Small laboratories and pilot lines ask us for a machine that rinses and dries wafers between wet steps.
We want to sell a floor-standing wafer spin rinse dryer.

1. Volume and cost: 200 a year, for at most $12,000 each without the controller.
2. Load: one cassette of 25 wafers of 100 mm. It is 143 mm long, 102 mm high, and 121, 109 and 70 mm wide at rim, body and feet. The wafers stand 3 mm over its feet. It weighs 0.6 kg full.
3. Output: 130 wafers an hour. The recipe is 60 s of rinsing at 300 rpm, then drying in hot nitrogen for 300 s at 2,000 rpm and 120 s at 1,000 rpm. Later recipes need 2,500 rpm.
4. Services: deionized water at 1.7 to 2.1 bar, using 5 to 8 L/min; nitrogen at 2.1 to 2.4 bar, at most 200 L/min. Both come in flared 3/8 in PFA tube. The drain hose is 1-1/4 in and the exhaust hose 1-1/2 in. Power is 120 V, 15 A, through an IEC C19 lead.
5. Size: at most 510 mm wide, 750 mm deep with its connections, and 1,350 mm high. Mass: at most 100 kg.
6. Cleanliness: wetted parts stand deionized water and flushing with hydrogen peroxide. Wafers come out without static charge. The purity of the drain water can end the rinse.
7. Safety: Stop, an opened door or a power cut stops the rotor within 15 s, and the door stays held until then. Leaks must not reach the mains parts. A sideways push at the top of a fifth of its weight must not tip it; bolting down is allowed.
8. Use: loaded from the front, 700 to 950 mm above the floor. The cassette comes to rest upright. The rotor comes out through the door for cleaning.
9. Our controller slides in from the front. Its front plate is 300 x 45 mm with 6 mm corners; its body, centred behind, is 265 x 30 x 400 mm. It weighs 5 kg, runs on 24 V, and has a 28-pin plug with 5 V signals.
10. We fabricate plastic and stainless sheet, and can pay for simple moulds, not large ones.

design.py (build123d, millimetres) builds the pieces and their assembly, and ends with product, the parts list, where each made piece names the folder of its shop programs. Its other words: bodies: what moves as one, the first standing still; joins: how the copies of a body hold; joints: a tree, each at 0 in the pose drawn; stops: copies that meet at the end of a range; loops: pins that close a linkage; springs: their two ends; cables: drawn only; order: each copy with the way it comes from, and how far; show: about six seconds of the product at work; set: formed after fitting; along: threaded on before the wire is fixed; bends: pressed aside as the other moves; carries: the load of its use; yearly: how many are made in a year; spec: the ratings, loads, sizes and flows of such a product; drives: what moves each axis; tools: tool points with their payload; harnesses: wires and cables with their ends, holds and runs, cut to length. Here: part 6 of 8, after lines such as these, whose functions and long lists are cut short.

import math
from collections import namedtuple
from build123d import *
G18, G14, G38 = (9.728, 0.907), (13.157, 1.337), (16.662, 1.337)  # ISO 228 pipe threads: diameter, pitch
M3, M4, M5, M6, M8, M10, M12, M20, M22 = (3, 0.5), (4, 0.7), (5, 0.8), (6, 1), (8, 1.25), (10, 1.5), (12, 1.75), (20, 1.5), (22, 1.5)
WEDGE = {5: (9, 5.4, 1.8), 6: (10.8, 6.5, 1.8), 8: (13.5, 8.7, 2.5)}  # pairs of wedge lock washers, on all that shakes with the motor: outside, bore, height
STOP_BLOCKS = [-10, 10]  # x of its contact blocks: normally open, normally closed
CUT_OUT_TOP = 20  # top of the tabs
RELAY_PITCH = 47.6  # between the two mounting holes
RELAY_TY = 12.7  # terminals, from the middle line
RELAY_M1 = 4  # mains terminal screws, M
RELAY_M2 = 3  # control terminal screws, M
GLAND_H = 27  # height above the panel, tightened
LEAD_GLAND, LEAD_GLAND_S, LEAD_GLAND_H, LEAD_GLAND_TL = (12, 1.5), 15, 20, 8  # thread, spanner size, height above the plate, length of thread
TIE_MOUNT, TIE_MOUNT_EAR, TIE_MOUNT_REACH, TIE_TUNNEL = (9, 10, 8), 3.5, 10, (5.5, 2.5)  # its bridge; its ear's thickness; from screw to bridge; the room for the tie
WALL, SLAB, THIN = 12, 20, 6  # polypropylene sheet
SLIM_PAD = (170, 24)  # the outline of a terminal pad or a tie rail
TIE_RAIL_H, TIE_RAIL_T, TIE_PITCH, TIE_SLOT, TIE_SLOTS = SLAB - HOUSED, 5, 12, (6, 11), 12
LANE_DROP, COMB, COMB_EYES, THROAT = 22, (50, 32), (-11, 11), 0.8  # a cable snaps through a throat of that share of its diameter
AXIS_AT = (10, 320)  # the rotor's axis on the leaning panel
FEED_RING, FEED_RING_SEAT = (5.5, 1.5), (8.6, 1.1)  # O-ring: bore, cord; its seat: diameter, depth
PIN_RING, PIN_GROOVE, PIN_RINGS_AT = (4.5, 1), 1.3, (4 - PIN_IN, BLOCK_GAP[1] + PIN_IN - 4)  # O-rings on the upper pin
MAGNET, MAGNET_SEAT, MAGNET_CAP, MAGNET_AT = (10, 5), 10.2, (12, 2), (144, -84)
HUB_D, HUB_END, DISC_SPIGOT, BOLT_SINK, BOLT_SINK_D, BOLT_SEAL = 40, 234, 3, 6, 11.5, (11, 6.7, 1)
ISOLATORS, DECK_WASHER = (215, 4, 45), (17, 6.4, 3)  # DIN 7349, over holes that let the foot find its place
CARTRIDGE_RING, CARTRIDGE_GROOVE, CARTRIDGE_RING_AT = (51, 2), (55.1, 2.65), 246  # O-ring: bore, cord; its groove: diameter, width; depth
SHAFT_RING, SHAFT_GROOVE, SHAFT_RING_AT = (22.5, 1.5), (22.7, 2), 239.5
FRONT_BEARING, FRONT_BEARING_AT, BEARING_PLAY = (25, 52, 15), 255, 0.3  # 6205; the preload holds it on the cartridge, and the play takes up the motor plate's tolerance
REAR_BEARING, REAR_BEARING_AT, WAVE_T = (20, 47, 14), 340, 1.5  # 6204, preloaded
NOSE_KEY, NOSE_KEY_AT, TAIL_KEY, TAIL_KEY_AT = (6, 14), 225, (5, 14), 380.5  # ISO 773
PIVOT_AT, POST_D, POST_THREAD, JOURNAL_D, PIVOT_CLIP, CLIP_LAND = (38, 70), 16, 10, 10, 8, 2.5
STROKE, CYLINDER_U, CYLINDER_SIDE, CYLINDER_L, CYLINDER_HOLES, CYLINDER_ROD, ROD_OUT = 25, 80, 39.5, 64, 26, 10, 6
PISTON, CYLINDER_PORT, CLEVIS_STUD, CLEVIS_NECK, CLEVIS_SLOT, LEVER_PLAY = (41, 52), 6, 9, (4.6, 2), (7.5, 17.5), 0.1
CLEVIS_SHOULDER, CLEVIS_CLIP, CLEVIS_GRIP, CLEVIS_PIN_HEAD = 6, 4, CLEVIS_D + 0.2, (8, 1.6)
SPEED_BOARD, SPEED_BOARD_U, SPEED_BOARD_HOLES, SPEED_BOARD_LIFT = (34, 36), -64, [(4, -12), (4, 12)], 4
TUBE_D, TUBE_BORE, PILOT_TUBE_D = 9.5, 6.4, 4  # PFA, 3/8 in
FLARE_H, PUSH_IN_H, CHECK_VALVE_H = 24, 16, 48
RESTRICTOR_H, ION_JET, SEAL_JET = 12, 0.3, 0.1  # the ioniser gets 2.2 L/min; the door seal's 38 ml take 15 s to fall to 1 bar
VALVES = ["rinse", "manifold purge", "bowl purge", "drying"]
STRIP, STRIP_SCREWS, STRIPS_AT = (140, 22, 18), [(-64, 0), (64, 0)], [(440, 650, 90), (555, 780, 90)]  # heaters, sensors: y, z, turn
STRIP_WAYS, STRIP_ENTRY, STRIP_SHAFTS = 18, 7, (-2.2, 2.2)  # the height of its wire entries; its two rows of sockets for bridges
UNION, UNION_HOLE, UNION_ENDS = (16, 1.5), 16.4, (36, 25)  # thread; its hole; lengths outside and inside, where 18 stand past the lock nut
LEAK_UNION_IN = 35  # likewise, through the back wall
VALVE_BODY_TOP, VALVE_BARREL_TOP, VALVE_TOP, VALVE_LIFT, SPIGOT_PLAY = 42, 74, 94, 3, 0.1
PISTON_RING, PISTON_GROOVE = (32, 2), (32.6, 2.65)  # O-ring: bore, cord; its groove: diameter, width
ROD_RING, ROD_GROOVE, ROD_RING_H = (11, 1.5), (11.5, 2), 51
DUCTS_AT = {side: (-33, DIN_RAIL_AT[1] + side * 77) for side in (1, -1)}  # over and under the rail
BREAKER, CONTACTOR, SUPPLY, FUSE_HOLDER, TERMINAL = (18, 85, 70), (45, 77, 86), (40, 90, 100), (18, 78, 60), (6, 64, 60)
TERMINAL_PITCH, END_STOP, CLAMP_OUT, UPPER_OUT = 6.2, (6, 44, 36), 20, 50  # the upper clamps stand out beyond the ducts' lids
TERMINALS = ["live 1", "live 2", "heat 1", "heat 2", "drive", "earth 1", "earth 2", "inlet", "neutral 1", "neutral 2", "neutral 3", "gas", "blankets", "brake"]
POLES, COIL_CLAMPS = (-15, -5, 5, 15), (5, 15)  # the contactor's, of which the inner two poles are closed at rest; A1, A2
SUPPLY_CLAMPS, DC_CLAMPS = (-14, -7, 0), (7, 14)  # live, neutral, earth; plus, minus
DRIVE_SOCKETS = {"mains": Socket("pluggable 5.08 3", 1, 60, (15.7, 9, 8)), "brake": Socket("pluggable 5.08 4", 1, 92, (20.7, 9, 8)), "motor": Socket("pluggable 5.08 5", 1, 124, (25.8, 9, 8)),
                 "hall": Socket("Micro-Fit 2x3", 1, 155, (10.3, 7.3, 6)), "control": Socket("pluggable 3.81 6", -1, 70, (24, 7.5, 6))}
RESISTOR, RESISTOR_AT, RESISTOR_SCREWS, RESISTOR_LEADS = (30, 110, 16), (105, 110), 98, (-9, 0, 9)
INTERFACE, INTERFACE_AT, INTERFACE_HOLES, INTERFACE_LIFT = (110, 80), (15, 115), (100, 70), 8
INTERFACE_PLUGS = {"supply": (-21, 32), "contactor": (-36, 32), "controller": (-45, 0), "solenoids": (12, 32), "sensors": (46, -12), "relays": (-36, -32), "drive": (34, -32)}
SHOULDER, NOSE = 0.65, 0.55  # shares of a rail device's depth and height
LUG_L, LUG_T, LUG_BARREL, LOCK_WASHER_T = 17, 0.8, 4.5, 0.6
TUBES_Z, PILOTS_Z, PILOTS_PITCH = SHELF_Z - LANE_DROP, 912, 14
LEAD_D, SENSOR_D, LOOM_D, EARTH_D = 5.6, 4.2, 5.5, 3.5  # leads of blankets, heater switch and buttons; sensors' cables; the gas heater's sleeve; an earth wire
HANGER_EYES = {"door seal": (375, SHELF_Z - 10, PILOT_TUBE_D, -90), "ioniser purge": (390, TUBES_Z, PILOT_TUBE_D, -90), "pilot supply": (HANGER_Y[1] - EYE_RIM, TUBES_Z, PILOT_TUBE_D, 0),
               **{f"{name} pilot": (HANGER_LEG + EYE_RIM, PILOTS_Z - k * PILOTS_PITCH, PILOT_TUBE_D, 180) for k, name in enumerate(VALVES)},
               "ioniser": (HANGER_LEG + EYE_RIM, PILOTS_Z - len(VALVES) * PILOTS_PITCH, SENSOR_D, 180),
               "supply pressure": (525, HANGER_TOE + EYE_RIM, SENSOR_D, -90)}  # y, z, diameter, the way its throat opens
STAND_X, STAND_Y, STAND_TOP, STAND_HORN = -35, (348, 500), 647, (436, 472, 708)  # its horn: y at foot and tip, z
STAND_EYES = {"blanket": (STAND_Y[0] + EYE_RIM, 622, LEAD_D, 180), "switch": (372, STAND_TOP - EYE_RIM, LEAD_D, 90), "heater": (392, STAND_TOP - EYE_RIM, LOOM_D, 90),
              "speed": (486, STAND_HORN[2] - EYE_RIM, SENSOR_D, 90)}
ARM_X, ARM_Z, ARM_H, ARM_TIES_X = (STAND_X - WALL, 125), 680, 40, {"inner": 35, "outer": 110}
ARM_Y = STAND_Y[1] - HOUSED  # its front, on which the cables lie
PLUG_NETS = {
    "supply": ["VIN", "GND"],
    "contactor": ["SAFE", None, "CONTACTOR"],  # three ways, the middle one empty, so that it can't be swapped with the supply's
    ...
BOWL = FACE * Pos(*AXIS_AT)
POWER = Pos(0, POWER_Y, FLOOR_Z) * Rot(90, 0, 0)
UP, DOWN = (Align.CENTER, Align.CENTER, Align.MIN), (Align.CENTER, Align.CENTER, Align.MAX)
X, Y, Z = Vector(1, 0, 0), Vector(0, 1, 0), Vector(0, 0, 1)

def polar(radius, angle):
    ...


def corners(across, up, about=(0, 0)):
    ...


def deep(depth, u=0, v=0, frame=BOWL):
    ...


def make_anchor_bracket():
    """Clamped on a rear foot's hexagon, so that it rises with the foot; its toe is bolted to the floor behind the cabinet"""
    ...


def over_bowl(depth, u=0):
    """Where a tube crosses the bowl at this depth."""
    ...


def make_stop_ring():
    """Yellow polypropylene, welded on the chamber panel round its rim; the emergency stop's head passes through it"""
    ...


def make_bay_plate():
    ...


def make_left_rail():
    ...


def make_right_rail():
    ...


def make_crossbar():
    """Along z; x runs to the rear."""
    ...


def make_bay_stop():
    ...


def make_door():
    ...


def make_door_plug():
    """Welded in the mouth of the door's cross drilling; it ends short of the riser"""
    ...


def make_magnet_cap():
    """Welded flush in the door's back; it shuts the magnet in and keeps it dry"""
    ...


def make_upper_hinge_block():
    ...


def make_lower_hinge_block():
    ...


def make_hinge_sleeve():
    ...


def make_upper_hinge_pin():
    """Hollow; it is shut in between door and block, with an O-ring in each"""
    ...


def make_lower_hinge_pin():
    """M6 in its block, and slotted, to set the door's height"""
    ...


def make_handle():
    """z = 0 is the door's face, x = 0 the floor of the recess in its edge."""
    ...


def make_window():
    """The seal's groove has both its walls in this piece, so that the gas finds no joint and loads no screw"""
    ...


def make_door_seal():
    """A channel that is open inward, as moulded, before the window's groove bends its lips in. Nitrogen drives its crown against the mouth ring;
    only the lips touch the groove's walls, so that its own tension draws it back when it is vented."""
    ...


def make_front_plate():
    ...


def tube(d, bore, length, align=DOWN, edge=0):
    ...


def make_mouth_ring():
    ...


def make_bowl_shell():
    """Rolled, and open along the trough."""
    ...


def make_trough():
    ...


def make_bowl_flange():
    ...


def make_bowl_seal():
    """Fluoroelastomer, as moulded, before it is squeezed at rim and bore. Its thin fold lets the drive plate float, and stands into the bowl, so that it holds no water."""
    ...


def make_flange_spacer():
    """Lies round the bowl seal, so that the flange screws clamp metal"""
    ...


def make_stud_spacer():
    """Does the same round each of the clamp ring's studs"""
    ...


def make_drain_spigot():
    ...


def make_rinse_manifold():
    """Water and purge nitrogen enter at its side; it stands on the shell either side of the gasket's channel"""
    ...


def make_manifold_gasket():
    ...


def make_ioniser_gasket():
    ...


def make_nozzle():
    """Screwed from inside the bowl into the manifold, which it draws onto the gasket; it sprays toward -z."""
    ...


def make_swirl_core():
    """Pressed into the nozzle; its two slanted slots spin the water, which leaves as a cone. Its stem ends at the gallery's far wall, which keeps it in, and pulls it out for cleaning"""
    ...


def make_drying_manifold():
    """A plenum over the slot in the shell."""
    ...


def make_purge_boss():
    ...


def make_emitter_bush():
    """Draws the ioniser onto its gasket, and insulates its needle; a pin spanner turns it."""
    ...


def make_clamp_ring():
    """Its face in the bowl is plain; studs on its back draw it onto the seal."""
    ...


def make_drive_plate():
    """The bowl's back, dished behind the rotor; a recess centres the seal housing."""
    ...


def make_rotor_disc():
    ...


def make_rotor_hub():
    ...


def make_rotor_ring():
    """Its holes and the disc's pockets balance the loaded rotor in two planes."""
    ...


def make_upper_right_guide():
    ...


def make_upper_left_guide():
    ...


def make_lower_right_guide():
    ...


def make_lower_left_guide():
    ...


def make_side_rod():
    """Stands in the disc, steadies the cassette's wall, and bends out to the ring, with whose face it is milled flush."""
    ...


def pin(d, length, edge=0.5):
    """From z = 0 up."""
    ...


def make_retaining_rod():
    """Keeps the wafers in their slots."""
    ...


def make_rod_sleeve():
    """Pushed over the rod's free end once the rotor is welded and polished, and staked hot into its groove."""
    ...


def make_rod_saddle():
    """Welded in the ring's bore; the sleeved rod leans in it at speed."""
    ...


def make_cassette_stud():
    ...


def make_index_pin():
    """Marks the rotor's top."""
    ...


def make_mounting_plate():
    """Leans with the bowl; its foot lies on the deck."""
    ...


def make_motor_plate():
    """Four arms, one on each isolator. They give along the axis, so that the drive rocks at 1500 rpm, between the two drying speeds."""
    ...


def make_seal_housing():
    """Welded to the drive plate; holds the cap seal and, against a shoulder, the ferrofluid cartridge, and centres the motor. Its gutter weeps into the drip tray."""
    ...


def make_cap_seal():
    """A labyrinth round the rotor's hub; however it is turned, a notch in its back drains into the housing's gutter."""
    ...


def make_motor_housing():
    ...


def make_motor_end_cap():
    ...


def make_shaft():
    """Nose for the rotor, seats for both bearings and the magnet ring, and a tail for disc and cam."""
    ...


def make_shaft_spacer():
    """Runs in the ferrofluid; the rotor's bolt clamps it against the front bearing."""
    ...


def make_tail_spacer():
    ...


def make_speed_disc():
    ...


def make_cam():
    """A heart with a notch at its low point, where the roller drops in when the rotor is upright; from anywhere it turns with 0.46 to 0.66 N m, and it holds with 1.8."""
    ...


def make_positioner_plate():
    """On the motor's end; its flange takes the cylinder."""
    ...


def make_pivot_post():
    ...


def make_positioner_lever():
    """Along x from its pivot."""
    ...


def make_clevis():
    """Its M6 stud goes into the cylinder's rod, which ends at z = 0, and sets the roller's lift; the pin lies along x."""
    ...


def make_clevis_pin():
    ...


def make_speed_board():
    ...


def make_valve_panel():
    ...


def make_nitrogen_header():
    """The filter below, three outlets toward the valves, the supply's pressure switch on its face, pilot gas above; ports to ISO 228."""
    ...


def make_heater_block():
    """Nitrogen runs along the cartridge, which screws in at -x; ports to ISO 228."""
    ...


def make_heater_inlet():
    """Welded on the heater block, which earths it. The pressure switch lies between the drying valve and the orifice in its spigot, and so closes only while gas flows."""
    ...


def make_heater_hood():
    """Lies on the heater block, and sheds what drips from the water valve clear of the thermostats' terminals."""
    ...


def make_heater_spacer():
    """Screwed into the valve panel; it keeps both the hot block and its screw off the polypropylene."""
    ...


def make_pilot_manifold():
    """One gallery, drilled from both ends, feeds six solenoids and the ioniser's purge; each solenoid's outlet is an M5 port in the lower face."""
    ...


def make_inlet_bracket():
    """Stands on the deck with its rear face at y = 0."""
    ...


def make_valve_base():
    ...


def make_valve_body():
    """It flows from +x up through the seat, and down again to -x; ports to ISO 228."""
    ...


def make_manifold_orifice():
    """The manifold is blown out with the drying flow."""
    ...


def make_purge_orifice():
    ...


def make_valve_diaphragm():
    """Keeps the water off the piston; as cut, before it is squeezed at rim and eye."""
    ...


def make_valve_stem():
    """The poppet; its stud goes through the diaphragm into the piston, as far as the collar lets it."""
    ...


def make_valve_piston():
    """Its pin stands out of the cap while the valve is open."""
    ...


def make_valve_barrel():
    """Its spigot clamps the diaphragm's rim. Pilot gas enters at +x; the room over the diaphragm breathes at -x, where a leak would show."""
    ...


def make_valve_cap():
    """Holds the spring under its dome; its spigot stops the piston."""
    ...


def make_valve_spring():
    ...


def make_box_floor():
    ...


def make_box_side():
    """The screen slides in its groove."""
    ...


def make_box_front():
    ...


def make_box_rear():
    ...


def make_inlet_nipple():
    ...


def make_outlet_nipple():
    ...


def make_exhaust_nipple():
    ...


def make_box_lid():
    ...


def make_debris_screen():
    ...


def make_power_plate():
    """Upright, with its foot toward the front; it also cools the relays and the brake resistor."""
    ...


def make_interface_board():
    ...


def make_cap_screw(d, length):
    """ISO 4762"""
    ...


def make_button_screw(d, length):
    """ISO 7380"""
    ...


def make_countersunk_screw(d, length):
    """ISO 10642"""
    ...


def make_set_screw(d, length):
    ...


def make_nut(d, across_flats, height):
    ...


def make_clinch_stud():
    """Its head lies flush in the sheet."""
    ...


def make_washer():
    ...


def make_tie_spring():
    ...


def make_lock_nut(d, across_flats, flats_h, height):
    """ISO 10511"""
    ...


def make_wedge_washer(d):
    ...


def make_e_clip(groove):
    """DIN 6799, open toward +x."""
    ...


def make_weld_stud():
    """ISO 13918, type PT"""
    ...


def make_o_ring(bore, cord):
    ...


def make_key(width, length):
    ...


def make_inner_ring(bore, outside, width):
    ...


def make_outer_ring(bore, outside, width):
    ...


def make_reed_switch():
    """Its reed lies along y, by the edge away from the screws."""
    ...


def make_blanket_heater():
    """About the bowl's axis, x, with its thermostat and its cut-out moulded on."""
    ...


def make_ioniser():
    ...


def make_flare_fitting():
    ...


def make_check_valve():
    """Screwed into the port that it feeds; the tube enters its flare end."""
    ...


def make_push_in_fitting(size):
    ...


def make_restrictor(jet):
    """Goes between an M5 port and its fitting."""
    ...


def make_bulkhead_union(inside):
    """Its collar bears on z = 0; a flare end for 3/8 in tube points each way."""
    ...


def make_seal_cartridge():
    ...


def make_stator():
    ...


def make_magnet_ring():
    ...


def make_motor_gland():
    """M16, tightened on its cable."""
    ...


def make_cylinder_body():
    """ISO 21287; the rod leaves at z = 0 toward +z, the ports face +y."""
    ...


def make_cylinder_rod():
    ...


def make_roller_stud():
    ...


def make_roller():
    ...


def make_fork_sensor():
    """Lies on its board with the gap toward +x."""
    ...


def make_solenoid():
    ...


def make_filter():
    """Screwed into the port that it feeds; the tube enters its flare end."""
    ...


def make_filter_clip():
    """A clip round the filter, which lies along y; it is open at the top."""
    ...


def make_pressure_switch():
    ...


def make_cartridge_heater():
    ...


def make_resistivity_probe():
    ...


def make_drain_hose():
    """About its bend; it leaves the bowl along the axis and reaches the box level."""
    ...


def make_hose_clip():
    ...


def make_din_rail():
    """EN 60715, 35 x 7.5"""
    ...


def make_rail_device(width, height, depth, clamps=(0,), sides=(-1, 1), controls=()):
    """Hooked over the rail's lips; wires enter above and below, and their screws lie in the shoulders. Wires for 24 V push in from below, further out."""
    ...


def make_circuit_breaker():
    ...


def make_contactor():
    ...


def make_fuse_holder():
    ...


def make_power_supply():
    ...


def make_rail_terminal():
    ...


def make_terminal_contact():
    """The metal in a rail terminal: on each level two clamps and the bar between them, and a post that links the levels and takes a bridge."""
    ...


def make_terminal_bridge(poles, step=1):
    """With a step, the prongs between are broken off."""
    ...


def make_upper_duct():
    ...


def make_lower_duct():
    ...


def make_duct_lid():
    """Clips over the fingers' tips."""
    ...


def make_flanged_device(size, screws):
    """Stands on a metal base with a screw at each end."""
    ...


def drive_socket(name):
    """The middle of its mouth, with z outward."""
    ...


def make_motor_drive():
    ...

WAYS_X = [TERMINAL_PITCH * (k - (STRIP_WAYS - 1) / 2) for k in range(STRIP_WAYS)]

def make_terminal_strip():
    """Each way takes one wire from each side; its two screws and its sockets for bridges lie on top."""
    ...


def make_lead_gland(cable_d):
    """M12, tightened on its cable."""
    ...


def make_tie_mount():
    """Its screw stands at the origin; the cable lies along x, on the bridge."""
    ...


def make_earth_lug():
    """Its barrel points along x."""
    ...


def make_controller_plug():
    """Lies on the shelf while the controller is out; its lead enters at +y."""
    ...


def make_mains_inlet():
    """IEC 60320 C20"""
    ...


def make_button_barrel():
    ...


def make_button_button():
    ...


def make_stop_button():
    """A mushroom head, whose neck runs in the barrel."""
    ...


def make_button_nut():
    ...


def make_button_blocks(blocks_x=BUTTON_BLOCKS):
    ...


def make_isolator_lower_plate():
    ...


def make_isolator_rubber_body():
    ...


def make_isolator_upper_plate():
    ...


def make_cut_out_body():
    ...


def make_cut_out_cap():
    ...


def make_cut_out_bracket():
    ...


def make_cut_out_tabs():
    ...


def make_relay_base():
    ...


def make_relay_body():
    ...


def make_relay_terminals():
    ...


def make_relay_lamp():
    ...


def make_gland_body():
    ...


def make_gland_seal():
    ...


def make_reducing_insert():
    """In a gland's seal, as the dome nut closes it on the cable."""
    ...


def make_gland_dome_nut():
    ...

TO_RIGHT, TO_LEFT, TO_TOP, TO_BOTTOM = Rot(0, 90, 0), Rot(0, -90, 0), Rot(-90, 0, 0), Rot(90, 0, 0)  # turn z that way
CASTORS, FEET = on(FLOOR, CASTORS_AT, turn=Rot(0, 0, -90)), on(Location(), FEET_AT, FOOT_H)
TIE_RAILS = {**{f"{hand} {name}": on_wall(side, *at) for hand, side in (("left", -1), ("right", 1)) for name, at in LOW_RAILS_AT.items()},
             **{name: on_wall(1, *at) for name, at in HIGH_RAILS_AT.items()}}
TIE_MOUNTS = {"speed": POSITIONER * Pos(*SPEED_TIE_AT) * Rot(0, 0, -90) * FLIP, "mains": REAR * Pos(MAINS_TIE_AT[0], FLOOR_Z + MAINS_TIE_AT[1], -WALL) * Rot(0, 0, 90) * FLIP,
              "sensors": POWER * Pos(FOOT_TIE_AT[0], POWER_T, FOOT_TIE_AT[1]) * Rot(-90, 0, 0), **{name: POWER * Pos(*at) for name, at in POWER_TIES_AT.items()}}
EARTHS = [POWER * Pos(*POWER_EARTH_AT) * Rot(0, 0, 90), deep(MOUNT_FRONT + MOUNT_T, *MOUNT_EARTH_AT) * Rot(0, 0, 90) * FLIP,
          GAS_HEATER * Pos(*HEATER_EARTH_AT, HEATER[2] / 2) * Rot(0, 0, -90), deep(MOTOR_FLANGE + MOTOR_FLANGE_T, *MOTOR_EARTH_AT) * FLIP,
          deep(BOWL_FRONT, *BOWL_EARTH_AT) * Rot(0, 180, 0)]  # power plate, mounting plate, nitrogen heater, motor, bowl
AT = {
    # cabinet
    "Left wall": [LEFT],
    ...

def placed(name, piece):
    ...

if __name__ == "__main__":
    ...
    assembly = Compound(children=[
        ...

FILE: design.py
        *placed("Foot nut", make_nut(12, 18, 6)),  # Foot nut
        *placed("Anchor bracket", make_anchor_bracket()),  # Anchor bracket
        *placed("Anchor nut", make_nut(12, 18, 6)),  # Anchor nut
        *placed("Bay plate", make_bay_plate()),  # Bay plate
        *placed("Left rail", make_left_rail()),  # Left rail
        *placed("Right rail", make_right_rail()),  # Right rail
        *placed("Bay stop", make_bay_stop()),  # Bay stop
        *placed("Crossbar", make_crossbar()),  # Crossbar
        *placed("Bay plate screw", make_countersunk_screw(5, 20)),  # Bay plate screw
        *placed("Crossbar screw", make_button_screw(4, 12)),  # Crossbar screw
        *placed("Bay stop screw", make_button_screw(4, 6)),  # Bay stop screw
        *placed("Rail stud", make_clinch_stud()),  # Rail stud
        *placed("Rail washer", make_washer()),  # Rail washer
        *placed("Rail nut", make_nut(4, 7, 3.2)),  # Rail nut
        *placed("Door", make_door()),  # Door
        *placed("Window", make_window()),  # Window
        *placed("Door seal", make_door_seal()),  # Door seal
        *placed("Window screw", make_button_screw(4, 20)),  # Window screw
        *placed("Handle", make_handle()),  # Handle
        *placed("Handle screw", make_button_screw(4, 12)),  # Handle screw
        *placed("Door plug", make_door_plug()),  # Door plug
        *placed("Feed O-ring", make_o_ring(*FEED_RING)),  # Feed O-ring
        *placed("Pin O-ring", make_o_ring(*PIN_RING)),  # Pin O-ring
        *placed("Door magnet", pin(*MAGNET, 0.2)),  # Door magnet
        *placed("Magnet cap", make_magnet_cap()),  # Magnet cap
        *placed("Upper hinge block", make_upper_hinge_block()),  # Upper hinge block
        *placed("Lower hinge block", make_lower_hinge_block()),  # Lower hinge block
        *placed("Upper hinge pin", make_upper_hinge_pin()),  # Upper hinge pin
        *placed("Lower hinge pin", make_lower_hinge_pin()),  # Lower hinge pin
        *placed("Hinge jam nut", make_nut(6, 10, 3)),  # Hinge jam nut
        *placed("Hinge sleeve", make_hinge_sleeve()),  # Hinge sleeve
        *placed("Hinge screw", make_cap_screw(6, 12)),  # Hinge screw
        *placed("Front plate", make_front_plate()),  # Front plate
        *placed("Front plate screw", make_countersunk_screw(5, 20)),  # Front plate screw
        *placed("Mouth ring", make_mouth_ring()),  # Mouth ring
        *placed("Bowl shell", make_bowl_shell()),  # Bowl shell
        *placed("Trough", make_trough()),  # Trough
        *placed("Bowl flange", make_bowl_flange()),  # Bowl flange
        *placed("Drain spigot", make_drain_spigot()),  # Drain spigot
        *placed("Drying manifold", make_drying_manifold()),  # Drying manifold
        *placed("Purge boss", make_purge_boss()),  # Purge boss
        *placed("Manifold gasket", make_manifold_gasket()),  # Manifold gasket
        *placed("Rinse manifold", make_rinse_manifold()),  # Rinse manifold
        *placed("Nozzle", make_nozzle()),  # Nozzle
        *placed("Swirl core", make_swirl_core()),  # Swirl core
        *placed("Manifold plug", make_set_screw(G18[0], 8)),  # Manifold plug
        *placed("Check valve", make_check_valve()),  # Check valve
        *placed("Drying fitting", make_flare_fitting()),  # Drying fitting
        *placed("Purge fitting", make_flare_fitting()),  # Purge fitting
        *placed("Door seal fitting", make_push_in_fitting(M5)),  # Door seal fitting
        *placed("Ioniser gasket", make_ioniser_gasket()),  # Ioniser gasket
        *placed("Ioniser", make_ioniser()),  # Ioniser
        *placed("Ioniser restrictor", make_restrictor(ION_JET)),  # Ioniser restrictor
        *placed("Ioniser fitting", make_push_in_fitting(M5)),  # Ioniser fitting
        *placed("Emitter bush", make_emitter_bush()),  # Emitter bush
        *placed("Blanket heater", make_blanket_heater()),  # Blanket heater
        *placed("Button barrel", make_button_barrel()),  # Button barrel
        *placed("Stop ring", make_stop_ring()),  # Stop ring
        *placed("Stop barrel", make_button_barrel()),  # Stop barrel
        *placed("Stop button", make_stop_button()),  # Stop button
        *placed("Stop nut", make_button_nut()),  # Stop nut
        *placed("Stop block", make_button_blocks(STOP_BLOCKS)),  # Stop block
        *placed("Start button", make_button_button()),  # Start button
        *placed("Button nut", make_button_nut()),  # Button nut
        *placed("Contact block", make_button_blocks()),  # Contact block
        *placed("Reed switch", make_reed_switch()),  # Reed switch
        *placed("Reed screw", make_cap_screw(3, 10)),  # Reed screw
        *placed("Bowl seal", make_bowl_seal()),  # Bowl seal
        *placed("Flange spacer", make_flange_spacer()),  # Flange spacer
        *placed("Stud spacer", make_stud_spacer()),  # Stud spacer
        *placed("Clamp ring", make_clamp_ring()),  # Clamp ring
        *placed("Clamp ring stud", make_weld_stud()),  # Clamp ring stud
        *placed("Clamp ring nut", make_lock_nut(4, 7, 3.2, 5)),  # Clamp ring nut
        *placed("Drive plate", make_drive_plate()),  # Drive plate
        *placed("Rotor disc", make_rotor_disc()),  # Rotor disc
        *placed("Rotor hub", make_rotor_hub()),  # Rotor hub
        *placed("Rotor ring", make_rotor_ring()),  # Rotor ring
        *placed("Upper right guide", make_upper_right_guide()),  # Upper right guide
        *placed("Upper left guide", make_upper_left_guide()),  # Upper left guide
        *placed("Lower right guide", make_lower_right_guide()),  # Lower right guide
        *placed("Lower left guide", make_lower_left_guide()),  # Lower left guide
        *placed("Side rod", make_side_rod()),  # Side rod
        *placed("Retaining rod", make_retaining_rod()),  # Retaining rod
        *placed("Rod sleeve", make_rod_sleeve()),  # Rod sleeve
        *placed("Rod saddle", make_rod_saddle()),  # Rod saddle
        *placed("Cassette stud", make_cassette_stud()),  # Cassette stud
        *placed("Index pin", make_index_pin()),  # Index pin
        *placed("Rotor bolt", make_cap_screw(6, 20)),  # Rotor bolt
        *placed("Rotor bolt seal", tube(*BOLT_SEAL, UP)),  # Rotor bolt seal
        *placed("Mounting plate", make_mounting_plate()),  # Mounting plate
        *placed("Flange washer", make_wedge_washer(5)),  # Flange washer
        *placed("Flange screw", make_cap_screw(5, 16)),  # Flange screw
        *placed("Deck washer", tube(*DECK_WASHER, UP)),  # Deck washer
        *placed("Deck screw", make_cap_screw(6, 22)),  # Deck screw
        *placed("Isolator rubber", make_isolator_rubber_body()),  # Isolator rubber
        *placed("Isolator front plate", make_isolator_upper_plate()),  # Isolator front plate
        *placed("Isolator rear plate", make_isolator_lower_plate()),  # Isolator rear plate
        *placed("Isolator washer", make_wedge_washer(8)),  # Isolator washer
        *placed("Isolator front screw", make_cap_screw(8, 16)),  # Isolator front screw
        *placed("Isolator rear screw", make_cap_screw(8, 16)),  # Isolator rear screw
        *placed("Motor plate", make_motor_plate()),  # Motor plate
        *placed("Seal housing", make_seal_housing()),  # Seal housing
        *placed("Cap seal", make_cap_seal()),  # Cap seal
        *placed("Seal cartridge", make_seal_cartridge()),  # Seal cartridge
        *placed("Cartridge O-ring", make_o_ring(*CARTRIDGE_RING)),  # Cartridge O-ring
        *placed("Motor housing", make_motor_housing()),  # Motor housing
        *placed("Motor gland", make_motor_gland()),  # Motor gland
        *placed("Motor washer", make_wedge_washer(6)),  # Motor washer
        *placed("Motor screw", make_cap_screw(6, 30)),  # Motor screw
        *placed("Motor stator", make_stator()),  # Motor stator
        *placed("Motor magnet ring", make_magnet_ring()),  # Motor magnet ring
        *placed("Shaft", make_shaft()),  # Shaft
        *placed("Front bearing outer", make_outer_ring(*FRONT_BEARING)),  # Front bearing outer
        *placed("Front bearing inner", make_inner_ring(*FRONT_BEARING)),  # Front bearing inner
        *placed("Rear bearing outer", make_outer_ring(*REAR_BEARING)),  # Rear bearing outer
        *placed("Rear bearing inner", make_inner_ring(*REAR_BEARING)),  # Rear bearing inner
        *placed("Wave washer", tube(46, 39.5, WAVE_T)),  # Wave washer
        *placed("Motor end cap", make_motor_end_cap()),  # Motor end cap
        *placed("End cap washer", make_wedge_washer(5)),  # End cap washer
        *placed("End cap screw", make_cap_screw(5, 40)),  # End cap screw
        *placed("Shaft spacer", make_shaft_spacer()),  # Shaft spacer
        *placed("Shaft O-ring", make_o_ring(*SHAFT_RING)),  # Shaft O-ring
        *placed("Nose key", make_key(*NOSE_KEY)),  # Nose key
        *placed("Tail key", make_key(*TAIL_KEY)),  # Tail key
        *placed("Tail spacer", make_tail_spacer()),  # Tail spacer
        *placed("Speed disc", make_speed_disc()),  # Speed disc
        *placed("Cam", make_cam()),  # Cam
        *placed("Cam nut", make_lock_nut(12, 18, 10.8, 14.4)),  # Cam nut
        *placed("Positioner plate", make_positioner_plate()),  # Positioner plate
        *placed("Pivot post", make_pivot_post()),  # Pivot post
        *placed("Post washer", make_wedge_washer(5)),  # Post washer
        *placed("Post screw", make_cap_screw(5, 12)),  # Post screw
        *placed("Positioner lever", make_positioner_lever()),  # Positioner lever
        *placed("Pivot clip", make_e_clip(PIVOT_CLIP)),  # Pivot clip
        *placed("Roller stud", make_roller_stud()),  # Roller stud
        *placed("Roller", make_roller()),  # Roller
        *placed("Roller nut", make_nut(6, 10, 3)),  # Roller nut
        *placed("Cylinder body", make_cylinder_body()),  # Cylinder body
        *placed("Cylinder rod", make_cylinder_rod()),  # Cylinder rod
        *placed("Cylinder washer", make_wedge_washer(5)),  # Cylinder washer
        *placed("Cylinder screw", make_cap_screw(5, 12)),  # Cylinder screw
        *placed("Cylinder fitting", make_push_in_fitting(M5)),  # Cylinder fitting
        *placed("Clevis", make_clevis()),  # Clevis
        *placed("Clevis nut", make_nut(6, 10, 3)),  # Clevis nut
        *placed("Clevis pin", make_clevis_pin()),  # Clevis pin
        *placed("Clevis clip", make_e_clip(CLEVIS_CLIP)),  # Clevis clip
        *placed("Speed board", make_speed_board()),  # Speed board
        *placed("Fork sensor", make_fork_sensor()),  # Fork sensor
        *placed("Speed board spacer", tube(6, 3.2, SPEED_BOARD_LIFT)),  # Speed board spacer
        *placed("Speed board screw", make_cap_screw(3, 16)),  # Speed board screw
        *placed("Speed board nut", make_lock_nut(3, 5.5, 2.4, 4)),  # Speed board nut
        *placed("Valve panel", make_valve_panel()),  # Valve panel
        *placed("Valve panel screw", make_cap_screw(5, 25)),  # Valve panel screw
        *placed("Valve base", make_valve_base()),  # Valve base
        *placed("Valve body", make_valve_body()),  # Valve body
        *placed("Purge orifice", make_purge_orifice()),  # Purge orifice
        *placed("Manifold orifice", make_manifold_orifice()),  # Manifold orifice
        *placed("Valve stem", make_valve_stem()),  # Valve stem
        *placed("Valve diaphragm", make_valve_diaphragm()),  # Valve diaphragm
        *placed("Valve barrel", make_valve_barrel()),  # Valve barrel
        *placed("Valve piston", make_valve_piston()),  # Valve piston
        *placed("Piston O-ring", make_o_ring(*PISTON_RING)),  # Piston O-ring
        *placed("Rod O-ring", make_o_ring(*ROD_RING)),  # Rod O-ring
        *placed("Valve spring", make_valve_spring()),  # Valve spring
        *placed("Valve cap", make_valve_cap()),  # Valve cap
        *placed("Tie washer", make_washer()),  # Tie washer
        *placed("Tie spring", make_tie_spring()),  # Tie spring
        *placed("Tie screw", make_cap_screw(4, 90)),  # Tie screw
        *placed("Valve inlet fitting", make_flare_fitting()),  # Valve inlet fitting
        *placed("Valve outlet fitting", make_flare_fitting()),  # Valve outlet fitting
        *placed("Valve pilot fitting", make_push_in_fitting(G18)),  # Valve pilot fitting
        *placed("Valve screw", make_cap_screw(4, 16)),  # Valve screw
        *placed("Nitrogen header", make_nitrogen_header()),  # Nitrogen header
        *placed("Header screw", make_cap_screw(4, 45)),  # Header screw
        *placed("Header outlet fitting", make_flare_fitting()),  # Header outlet fitting
        *placed("Header pilot fitting", make_push_in_fitting(G18)),  # Header pilot fitting
        *placed("Supply pressure switch", make_pressure_switch()),  # Supply pressure switch
        *placed("Heater pressure switch", make_pressure_switch()),  # Heater pressure switch
        *placed("Filter", make_filter()),  # Filter
        *placed("Filter clip", make_filter_clip()),  # Filter clip
        *placed("Filter clip screw", make_cap_screw(4, 16)),  # Filter clip screw
        *placed("Heater block", make_heater_block()),  # Heater block
        *placed("Heater inlet", make_heater_inlet()),  # Heater inlet
        *placed("Heater hood", make_heater_hood()),  # Heater hood
        *placed("Hood screw", make_cap_screw(3, 5)),  # Hood screw
        *placed("Heater spacer", make_heater_spacer()),  # Heater spacer
        *placed("Heater screw", make_cap_screw(4, 45)),  # Heater screw
        *placed("Cartridge heater", make_cartridge_heater()),  # Cartridge heater
        *placed("Heater inlet fitting", make_flare_fitting()),  # Heater inlet fitting
        *placed("Heater outlet fitting", make_flare_fitting()),  # Heater outlet fitting
        *placed("Cut-out body", make_cut_out_body()),  # Cut-out body
        *placed("Cut-out cap", make_cut_out_cap()),  # Cut-out cap
        *placed("Cut-out bracket", make_cut_out_bracket()),  # Cut-out bracket
        *placed("Cut-out tabs", make_cut_out_tabs()),  # Cut-out tabs
        *placed("Limiter body", make_cut_out_body()),  # Limiter body
        *placed("Limiter cap", make_cut_out_cap()),  # Limiter cap
        *placed("Limiter bracket", make_cut_out_bracket()),  # Limiter bracket
        *placed("Limiter tabs", make_cut_out_tabs()),  # Limiter tabs
        *placed("Cut-out screw", make_cap_screw(3, 5)),  # Cut-out screw
        *placed("Pilot manifold", make_pilot_manifold()),  # Pilot manifold
        *placed("Pilot manifold screw", make_cap_screw(4, 30)),  # Pilot manifold screw
        *placed("Pilot inlet fitting", make_push_in_fitting(G18)),  # Pilot inlet fitting
        *placed("Pilot end fitting", make_push_in_fitting(G18)),  # Pilot end fitting
        *placed("Door seal restrictor", make_restrictor(SEAL_JET)),  # Door seal restrictor
        *placed("Pilot outlet fitting", make_push_in_fitting(M5)),  # Pilot outlet fitting
        *placed("Solenoid", make_solenoid()),  # Solenoid
        *placed("Solenoid screw", make_cap_screw(3, 12)),  # Solenoid screw
        *placed("Inlet bracket", make_inlet_bracket()),  # Inlet bracket
        *placed("Inlet bracket screw", make_cap_screw(5, 16)),  # Inlet bracket screw
        *placed("Bulkhead union", make_bulkhead_union(UNION_ENDS[1])),  # Bulkhead union
        *placed("Bulkhead nut", make_nut(UNION[0], 22, 5)),  # Bulkhead nut
        *placed("Drain hose", make_drain_hose()),  # Drain hose
        *placed("Hose clip", make_hose_clip()),  # Hose clip
        *placed("Box floor", make_box_floor()),  # Box floor
        *placed("Box side", make_box_side()),  # Box side
        *placed("Box front", make_box_front()),  # Box front
        *placed("Box rear", make_box_rear()),  # Box rear
        *placed("Inlet nipple", make_inlet_nipple()),  # Inlet nipple
        *placed("Outlet nipple", make_outlet_nipple()),  # Outlet nipple
        *placed("Exhaust nipple", make_exhaust_nipple()),  # Exhaust nipple
        *placed("Debris screen", make_debris_screen()),  # Debris screen
        *placed("Box lid", make_box_lid()),  # Box lid
        *placed("Box screw", make_cap_screw(5, 20)),  # Box screw
        *placed("Resistivity probe", make_resistivity_probe()),  # Resistivity probe
        *placed("Leak fitting", make_flare_fitting()),  # Leak fitting
        *placed("Leak union", make_bulkhead_union(LEAK_UNION_IN)),  # Leak union
        *placed("Leak union nut", make_nut(UNION[0], 22, 5)),  # Leak union nut
        *placed("Power plate", make_power_plate()),  # Power plate
        *placed("Power plate screw", make_button_screw(6, 20)),  # Power plate screw
        *placed("DIN rail", make_din_rail()),  # DIN rail
        *placed("DIN rail screw", make_button_screw(4, 6)),  # DIN rail screw
        *placed("Circuit breaker", make_circuit_breaker()),  # Circuit breaker
        *placed("Contactor", make_contactor()),  # Contactor
        *placed("Fuse holder", make_fuse_holder()),  # Fuse holder
        *placed("Power supply", make_power_supply()),  # Power supply
        *placed("Rail terminal", make_rail_terminal()),  # Rail terminal
        *placed("Terminal contact", make_terminal_contact()),  # Terminal contact
        *placed("Neutral bridge", make_terminal_bridge(3)),  # Neutral bridge
        *placed("Earth bridge", make_terminal_bridge(4)),  # Earth bridge
        *placed("Two-pole bridge", make_terminal_bridge(2)),  # Two-pole bridge
        *placed("Three-pole bridge", make_terminal_bridge(3)),  # Three-pole bridge
        *placed("Skipping bridge", make_terminal_bridge(4, 3)),  # Skipping bridge
        *placed("End stop", make_rail_device(*END_STOP, sides=[])),  # End stop
        *placed("Upper duct", make_upper_duct()),  # Upper duct
        *placed("Lower duct", make_lower_duct()),  # Lower duct
        *placed("Duct screw", make_button_screw(4, 6)),  # Duct screw
        *placed("Duct lid", make_duct_lid()),  # Duct lid
        *placed("Motor drive", make_motor_drive()),  # Motor drive
        *placed("Brake resistor", make_flanged_device(RESISTOR, RESISTOR_SCREWS)),  # Brake resistor
        *placed("Relay base", make_relay_base()),  # Relay base
        *placed("Relay body", make_relay_body()),  # Relay body
        *placed("Relay terminals", make_relay_terminals()),  # Relay terminals
        *placed("Relay lamp", make_relay_lamp()),  # Relay lamp
        *placed("Device screw", make_cap_screw(4, 8)),  # Device screw
        *placed("Interface board", make_interface_board()),  # Interface board
        *placed("Interface spacer", tube(6, 3.2, INTERFACE_LIFT)),  # Interface spacer
        *placed("Interface screw", make_cap_screw(3, 16)),  # Interface screw
        *placed("Earth washer", tube(10, 5.3, LOCK_WASHER_T, UP)),  # Earth washer
        *placed("Earth lug", make_earth_lug()),  # Earth lug
        *placed("Earth screw", make_button_screw(5, 8)),  # Earth screw
        *placed("Bowl earth screw", make_button_screw(5, 6)),  # Bowl earth screw
        *placed("Terminal strip", make_terminal_strip()),  # Terminal strip
        *placed("Strip screw", make_cap_screw(4, 16)),  # Strip screw
        *placed("Gland body", make_gland_body()),  # Gland body
        *placed("Gland seal", make_gland_seal()),  # Gland seal
        *placed("Gland dome nut", make_gland_dome_nut()),  # Gland dome nut
        *placed("Reducing insert", make_reducing_insert()),  # Reducing insert
        *placed("Lead gland", make_lead_gland(LEAD_D)),  # Lead gland
        *placed("Earth gland", make_lead_gland(EARTH_D)),  # Earth gland
        *placed("Tie mount", make_tie_mount()),  # Tie mount
        *placed("Tie mount screw", make_button_screw(4, 8)),  # Tie mount screw
        *placed("Mains inlet", make_mains_inlet()),  # Mains inlet
        *placed("Mains inlet screw", make_button_screw(3, 12)),  # Mains inlet screw
        *placed("Controller plug", make_controller_plug()),  # Controller plug
    ])


# ================================================================ the product
def each(*names):
    """All copies of these pieces."""
    return [c for name in names for c in ([f"{name}-{k + 1}" for k in range(len(AT[name]))] if name in AT else [name])]


def place_of(copy):
    name, _, number = copy.rpartition("-")
    return AT[name][int(number) - 1]


def way(place, direction=Z):
    return (place * Pos(direction)).position - place.position


def thread(is_male, size, start, end):
    return {"male": is_male, "d": size[0], "pitch": size[1], "from": start, "to": end}


def male(size, start, end):
    return thread(True, size, (0, 0, start), (0, 0, end))

def female(size, start, end):
    return thread(False, size, (0, 0, start), (0, 0, end))


def made(folder, material, finish, *threads):
    return {"folder": folder, "material": material, "finish": finish, **({"threads": threads} if threads else {})}


def bought(name, material, finish, grams, *threads):
    return {"bought": name, "material": material, "finish": finish, "grams": grams, **({"threads": threads} if threads else {})}


def standard(name):
    return {"bought": name, "finish": "stainless steel"}


def o_ring(size):
    return {"bought": f"ORING {size[0]:g}x{size[1]:g}", "material": "rubber FKM", "finish": "black rubber"}


def wedge(d, grams):
    return bought(f"wedge lock washer pair M{d} A4, {WEDGE[d][1]:g} x {WEDGE[d][0]:g} x {WEDGE[d][2]:g}", "stainless steel 316L", "stainless steel", grams)


def joined(how, first, *others):
    return [[a, b, how] for a in each(first) for b in each(*others)]


def paired(how, first, second):
    return [[a, b, how] for a, b in zip(each(first), each(second))]


def put(names, direction=None, travel=40):
    """One step; unless told otherwise it comes along the first copy's own z."""
    copies = each(*names) if isinstance(names, (list, tuple)) else each(names)
    return {"put": copies, "from": way(place_of(copies[0])) if direction is None else direction, "travel": travel}


def in_turn(*names, direction=None, travel=60):
    return [put(name, direction, travel) for name in names]


def reached(name, lift, *moves):
    """One step in a narrow place; told backward, it leaves along its own z and then by these moves."""
    copies = each(name)
    return {"put": copies, "path": [way(place_of(copies[0])) * lift, *moves]}


def units(*parts):
    """The copies of a bought unit's parts, one list for each unit."""
    return [list(unit) for unit in zip(*map(each, parts))]


def group(name, first, *steps):
    return {"group": name, "steps": [{"put": first if isinstance(first, list) else [first]}, *steps]}


def valve_steps(k):
    """The piston goes into its barrel and takes diaphragm and poppet; then the valve is stacked on its base."""
    def own(*parts):
        return [f"Valve {part}-{k}" for part in parts]

    name = VALVES[k - 1]
    jets = {"manifold purge": ["Manifold orifice"], "bowl purge": ["Purge orifice"]}.get(name, [])
    return [group(f"{name} piston", own("piston"), *in_turn(f"Piston O-ring-{k}", f"Rod O-ring-{k}", direction=-X)),
            group(f"{name} actuator", own("barrel"), put(f"@{name} piston", X, 60), *in_turn(*own("diaphragm", "stem"), direction=-X), put(own("pilot fitting"))),
            group(f"{name} valve", own("base"), *in_turn(*own("body"), *jets, *own("inlet fitting", "outlet fitting")), put(f"@{name} actuator", X),
                  *in_turn(*own("spring", "cap")), *[put(each(part)[4 * k - 4:4 * k], travel=100) for part in ("Tie washer", "Tie spring", "Tie screw")])]


def joint(name, kind, place, on="frame", axis=Z, **more):
    return {"name": name, "type": kind, "on": on, "moves": name, "at": place.position, "axis": way(place, axis), **more}


def port(copy, *at, turn=Location()):
    """Where a tube or cable leaves a copy, along z."""
    return place_of(copy) * Pos(*at) * turn


def flow(medium, bar, union, valve, mouth):
    return {"of": medium, "bar": bar, "in": port(union, 0, 0, UNION_ENDS[0] - 2).position, "out": mouth.position, "open": {valve: VALVE_LIFT}, "shut": {valve: 0}}


def run(kind, start, *rest):
    """A heat-formed tube that leaves one port and enters the other along their axes, round these corners; None keeps the last value."""
    (d, finish), (*turns, end) = kind, rest
    line = [start.position]
    for corner in turns:
        line.append(Vector(*[old if new is None else new for old, new in zip(line[-1], corner)]))
    first = ahead(start, line[1] if turns else end.position)
    last = ahead(end, line[-1] if turns else first)
    line = [start.position, first, *[p for p in line[1:] if min((p - first).length, (p - last).length) > d], last, end.position]
    line = line[:1] + [b for a, b in zip(line, line[1:]) if (b - a).length > 1]
    stations = [(start.position, way(start))]
    for a, b, c in zip(line, line[1:], line[2:]):
        into, onward = (b - a).normalized(), (c - b).normalized()
        tangent = CABLE_BEND * d * math.tan(math.radians(into.get_angle(onward)) / 2)
        stations += [(b - into * tangent, into), (b + onward * tangent, onward)] * (tangent > 1)
    return {"d": d, "finish": finish, "through": [["frame", *s] for s in [*stations, (end.position, -way(end))]]}


def ahead(place, point):
    """The point of a port's axis that lies nearest to this one."""
    return place.position + way(place) * way(place).dot(point - place.position)


def through_hanger(depth, end):
    """From the bowl's left side, over it and down into a port at this depth."""
    return over_bowl(depth, LEFT_U), end.position + way(end) * (TUBES_Z - end.position.Z) / way(end).Z, end


def flare(copy):
    return port(copy, 0, 0, FLARE_H)


def push_in(copy):
    return port(copy, 0, 0, PUSH_IN_H)


def valve_end(number, side):
    """1 is the inlet, -1 the outlet."""
    return flare(f"Valve {'inlet' if side > 0 else 'outlet'} fitting-{number}")


def end(copy, by, place, **more):
    """A plug, terminal, lead or fitting; the wires leave along z, and its pins lie along x."""
    return {"on": copy, "by": by, "at": place.position, "out": way(place), "row": way(place, X), **more}


def end_on(copy, by, *at, turn=Location(), **more):
    return end(copy, by, port(copy, *at, turn=turn), **more)


def fanned(*ends):
    """Neighbouring terminals that take the cores of one cable, as its pins 1, 2 and on."""
    places = [one["at"] for one in ends]
    return {**ends[len(ends) // 2], "at": sum(places, Vector()) / len(places), "pins": {str(pin): at for pin, at in enumerate(places, 1)}}


def clamp_of(copy, height, side, across=0, out=CLAMP_OUT, by="ferrule"):
    """A terminal on a device's top (1) or underside (-1)."""
    return end_on(copy, by, across, side * height / 2, out, turn=Rot(-90 * side, 0, 0))


def rail_way(name, side):
    """The lower level, for the plate's own wires."""
    return clamp_of(f"Rail terminal-{TERMINALS.index(name) + 1}", TERMINAL[1], side)


def field_ways(*names):
    """The upper level, for cables that come from above."""
    return fanned(*[clamp_of(f"Rail terminal-{TERMINALS.index(name) + 1}", NOSE * TERMINAL[1], 1, out=UPPER_OUT) for name in names])


def strip_ways(strip, side, *numbers):
    """The chamber's leads enter from the front (-1), the cable from the base from the rear (1)."""
    return fanned(*[clamp_of(f"Terminal strip-{strip}", STRIP[1], side, WAYS_X[number - 1], STRIP_ENTRY) for number in numbers])


def breaker_clamp(side):
    return clamp_of("Circuit breaker-1", BREAKER[1], side)


def fuse_clamp(number, side):
    return clamp_of(f"Fuse holder-{number}", FUSE_HOLDER[1], side)


def contactor_pole(number, side):
    return clamp_of("Contactor-1", CONTACTOR[1], side, POLES[number - 1])


def supply_clamp(number):
    return clamp_of("Power supply-1", SUPPLY[1], -1, SUPPLY_CLAMPS[number - 1])


def brake_lead(number):
    return clamp_of("Brake resistor-1", RESISTOR_SCREWS - 10, 1, RESISTOR_LEADS[number - 1], 11, "lead")


def relay_screw(number, row, side):
    """Row -1 is mains, 1 control."""
    copy = f"Relay terminals-{number}"
    return end_on(copy, f"fork M{RELAY_M2}" if row > 0 else f"ring M{RELAY_M1}", row * (RELAY_PITCH / 2 + 0.5), side * RELAY_TY, 15, turn=Rot(0, 90 * row, 0), row=way(place_of(copy)))


def drive_plug(name):
    return end("Motor drive-1", DRIVE_SOCKETS[name].plug, place_of("Motor drive-1") * drive_socket(name))


def board_plug(name):
    return {"board": "Interface board-1", "ref": f"J{list(PLUG_NETS).index(name) + 1}"}


def lug(number):
    return {**end_on(f"Earth lug-{number}", "ring M5", LUG_L, 0, LUG_BARREL / 2, turn=TO_RIGHT, row=way(EARTHS[number - 1])), "on": f"Earth washer-{number}", "drawn": f"Earth lug-{number}"}


def tab(copy, side):
    return end_on(copy, "spade 6.3", side * 6, 0, CUT_OUT_TOP - 6, turn=Rot(0, 0, 90))


def jacket_end(at, along):
    return {"by": "strip", "at": Vector(at), "along": along}


def breakout(at, along):
    return {"at": Vector(at), "along": along}


def gland(copy, height=0.7 * GLAND_H):
    return {"by": copy, "at": port(copy, 0, 0, height).position, "along": way(place_of(copy))}


def comb_eye(number, eye):
    return {"by": f"Cable comb-{number}", "at": port(f"Cable comb-{number}", COMB_EYES[eye], -LANE_DROP).position, "along": Y}


def stand_eye(name):
    return {"by": "Wire stand-1", "at": Vector(STAND_X + WALL / 2, *STAND_EYES[name][:2]), "along": X}


def hanger_eye(name):
    return {"by": "Tube hanger-1", "at": Vector(THIN / 2, *HANGER_EYES[name][:2]), "along": X}


def sheet_tie(copy, x, y, z, slope):
    return {"tie": copy, "at": Vector(x, y, z), "along": Vector(0, *polar(1, slope))}


def arm_ties(lane):
    """In the tie arm's lower (-1) or upper lane."""
    return {name: {"tie": "Tie arm-1", "at": Vector(x, ARM_Y - SENSOR_D / 2, ARM_Z + lane * TIE_PITCH / 2), "along": X} for name, x in ARM_TIES_X.items()}


def rail_tie(name, bar, d, edge=0):
    """Across a tie rail, so many bars from its middle; or along one of its edges."""
    copy = f"Tie rail-{list(TIE_RAILS).index(name) + 1}"
    place = port(copy, bar * TIE_PITCH, edge * (SLIM_PAD[1] + TIE_SLOT[1]) / 4, TIE_RAIL_H + d / 2)
    return {"tie": copy, "at": place.position, "along": way(place, X if edge else Y)}


def on_mount(name, d, beyond=0):
    return (TIE_MOUNTS[name] * Pos(TIE_MOUNT_REACH + beyond, 0, TIE_MOUNT[2] + d / 2)).position


def mount_tie(name, d):
    return {"tie": f"Tie mount-{list(TIE_MOUNTS).index(name) + 1}", "at": on_mount(name, d), "along": way(TIE_MOUNTS[name], X)}


def before_plug(name, out):
    return (POWER * Pos(*INTERFACE_AT) * Pos(*INTERFACE_PLUGS[name], out)).position


def in_duct(side, x, up, out):
    """In the duct over (1) or under (-1) the rail: so far above its middle, and out from the plate."""
    return (POWER * Pos(x, DUCTS_AT[side][1] + up, out)).position


def later(step, **places):
    """Ends and holds that are made at another step than their harness."""
    return {name: {**place, "after": step} for name, place in places.items()}


def threaded(plug):
    """Its housing goes on after the cable has passed the glands."""
    return {**plug, "fitted_in_place": True}


def dressed(*via, **more):
    return {"via": list(via), "dressed": True, **more}


def ducted(side, *via):
    return dressed(*via, **{"in": "Upper duct-1" if side > 0 else "Lower duct-1"})


def cable(kind, d, start, finish, cores):
    """Each core is a net, a colour and its amps, and has the same number at both ends."""
    return {"kind": kind, "d": d, "from": start, "to": finish, "cores": [[net, str(k), str(k), colour, amps] for k, (net, colour, amps) in enumerate(cores, 1)]}


def tails(cores, size, start, finish, numbers=None):
    """These cores go on from a jacket's end to the pins 1, 2 and on."""
    return [[net, f"{start}.{k}", f"{finish}.{pin}", colour if "mm2" in colour else f"{size} {colour}", amps]
            for pin, k in enumerate(numbers or range(1, len(cores) + 1), 1) for net, colour, amps in [cores[k - 1]]]


def signal_cores(*nets):
    return [(net, colour, AMPS.get(net, 0.01)) for net, colour in zip(nets, CORE_COLOURS)]


def harness(name, after, places, runs, wires=(), cables=()):
    ends = {key: place for key, place in places.items() if "on" in place or "board" in place or place.get("by") == "strip"}
    return {"name": name, "after": after, "ends": ends, "holds": {key: place for key, place in places.items() if key not in ends}, "runs": runs, "wires": list(wires), "cables": list(cables)}


def duct_harness(name, side, *wires):
    """Single wires, each a name, a net, two ends, its lane in the duct (none if it only crosses), its kind and its amps."""
    return harness(name, ON_BENCH, {f"{wire} {k}": one for wire, _, a, b, *_ in wires for k, one in (("a", a), ("b", b))},
                   [ducted(side, f"{wire} a", *[in_duct(side, one["at"].X, *lane) for one in (a, b)], f"{wire} b") if lane else dressed(f"{wire} a", f"{wire} b") for wire, _, a, b, lane, *_ in wires],
                   [[net, f"{wire} a.1", f"{wire} b.1", kind, amps] for wire, net, _, _, _, kind, amps in wires])


def pilot_hose(name, start, finish, *via):
    """From one push-in fitting to another; those that cross the chamber snap into the hanger."""
    places = dict(a=end(start, "fitting", push_in(start)), b=end(finish, "fitting", push_in(finish)), **({"eye": hanger_eye(name)} if name in HANGER_EYES else {}))
    return harness(f"{name.capitalize()} hose", WALLS_FITTED, places, [["a", *via, "b"]], cables=[{"kind": "PU hose 4x2.5", "d": PILOT_TUBE_D, "from": "a", "to": "b"}])


def in_bowl(depth, u, v):
    return deep(depth, u, v).position


OUT, RISE = way(BOWL), way(BOWL, Y)
PLASTIC, PVDF = ("PP", "white plastic"), ("PVDF", "#e8e4d4 plastic")
BRUSHED, POLISHED, ANODISED = ("stainless steel 304", "stainless steel"), ("stainless steel 316L", "polished stainless steel"), ("aluminium 6061-T6", "aluminium")
HARDENABLE = ("stainless steel 17-4PH", "stainless steel")
CASTOR = "swivel castor, top plate 60 x 60, 50 x 20 nylon, 50 kg"
FOOT = "levelling foot M12 x 80, base 60, 500 kg"
ISOLATOR = "rubber buffer mount 40 x 40 M8, two tapped holes, 45 Shore A"
THERMOSTAT = "bimetal disc thermostat, 130 C, opens when hot, 10 A"
ONE_SHOT = "bimetal disc thermal cut-out, 150 C, opens once and stays open, 10 A"
RELAY = "solid state relay 10 A, 24 to 380 V AC, control 3 to 32 V DC"
GLAND = "cable gland M20 x 1.5, cable 7 to 13 mm, nylon, IP68"
SMALL_GLAND = bought("cable gland M12 x 1.5, cable 3 to 6.5 mm, PVDF, 150 C", "PVDF", "light grey plastic", 4, male(LEAD_GLAND, 0, -LEAD_GLAND_TL))
BUTTON = "industrial push button 22 mm, momentary, flush, 1 NO, push-in clamps"
E_STOP = "emergency stop 22 mm, red head 30 mm, latching, turn to release, 1 NC with positive opening + 1 NO, push-in clamps"
MOTOR = "frameless brushless motor 70 x 18, bore 40, 1.25 N m, 3000 rpm, 160 V winding, Hall sensors"
ROLLER = "stainless needle cam follower 16 x 11, stud M6"
AIR_CYLINDER = "compact air cylinder 25 x 25, spring return, inside thread M6"
RAIL_TERMINAL = "rail terminal 4 mm2 32 A, two linked levels, four clamps, rail clip"
WIRING_DUCT = "slotted wiring duct 25 x 40, 300 long"
BULKHEAD = "PFA bulkhead union, flare, 3/8 in tube"
BULKHEAD_UNION, BULKHEAD_NUT = bought(BULKHEAD, "PFA", "white plastic", 22, male(UNION, 0, -UNION_ENDS[1])), bought(BULKHEAD, *PVDF, 2, female(UNION, 0, 5))
FLARE = bought("PFA flare fitting G1/4, 3/8 in tube", "PFA", "white plastic", 12, male(G14, 0, -7))  # all that screws into a port seals on its own ring or lip
PUSH_IN = bought("push-in pneumatic fitting M5, 4 mm tube, straight, 10 bar", "brass", "nickel", 5, male(M5, 0, -4))
PIPE_PUSH_IN = bought("push-in pneumatic fitting G1/8, 4 mm tube, straight, 10 bar", "stainless steel 316", "stainless steel", 9, male(G18, 0, -6))
RESTRICTOR_THREADS = [male(M5, 0, -4), female(M5, RESTRICTOR_H, RESTRICTOR_H - 5.5)]
CYLINDER_THREADS = [*[thread(False, M5, (*p, 0), (*p, -10)) for p in corners(CYLINDER_HOLES, CYLINDER_HOLES)],
                    thread(False, M5, (0, CYLINDER_SIDE / 2, CYLINDER_PORT - CYLINDER_L), (0, CYLINDER_SIDE / 2 - 4.5, CYLINDER_PORT - CYLINDER_L))]
RAIL_DEVICES = ["End stop-1", "Circuit breaker", "Contactor", "Fuse holder", "Power supply", "Rail terminal", "End stop-2"]
RAIL_BRIDGES = each("Neutral bridge") + each("Two-pole bridge")[:3]
STRIP_BRIDGES = [each("Earth bridge", "Skipping bridge", "Two-pole bridge-4", "Two-pole bridge-5"), each("Three-pole bridge", "Two-pole bridge-6")]
GLAND_PARTS = ["Gland body", "Gland seal", "Gland dome nut"]
WALLS, CLEATS = each("Left wall", "Right wall"), ["Base cleat", "Chamber cleat", "Bay cleat"]
CAGE_BARS = ["Upper right guide", "Upper left guide", "Lower right guide", "Lower left guide", "Side rod"]
CORNERS = range(1, len(CASTORS) + 1)
CABLE_BEND = 3.2  # diameters
PFA = (TUBE_D, "white plastic")
LEFT_U = -198  # the tubes' lane beside the bowl
LEFT_X = LEFT_U + AXIS_AT[0]
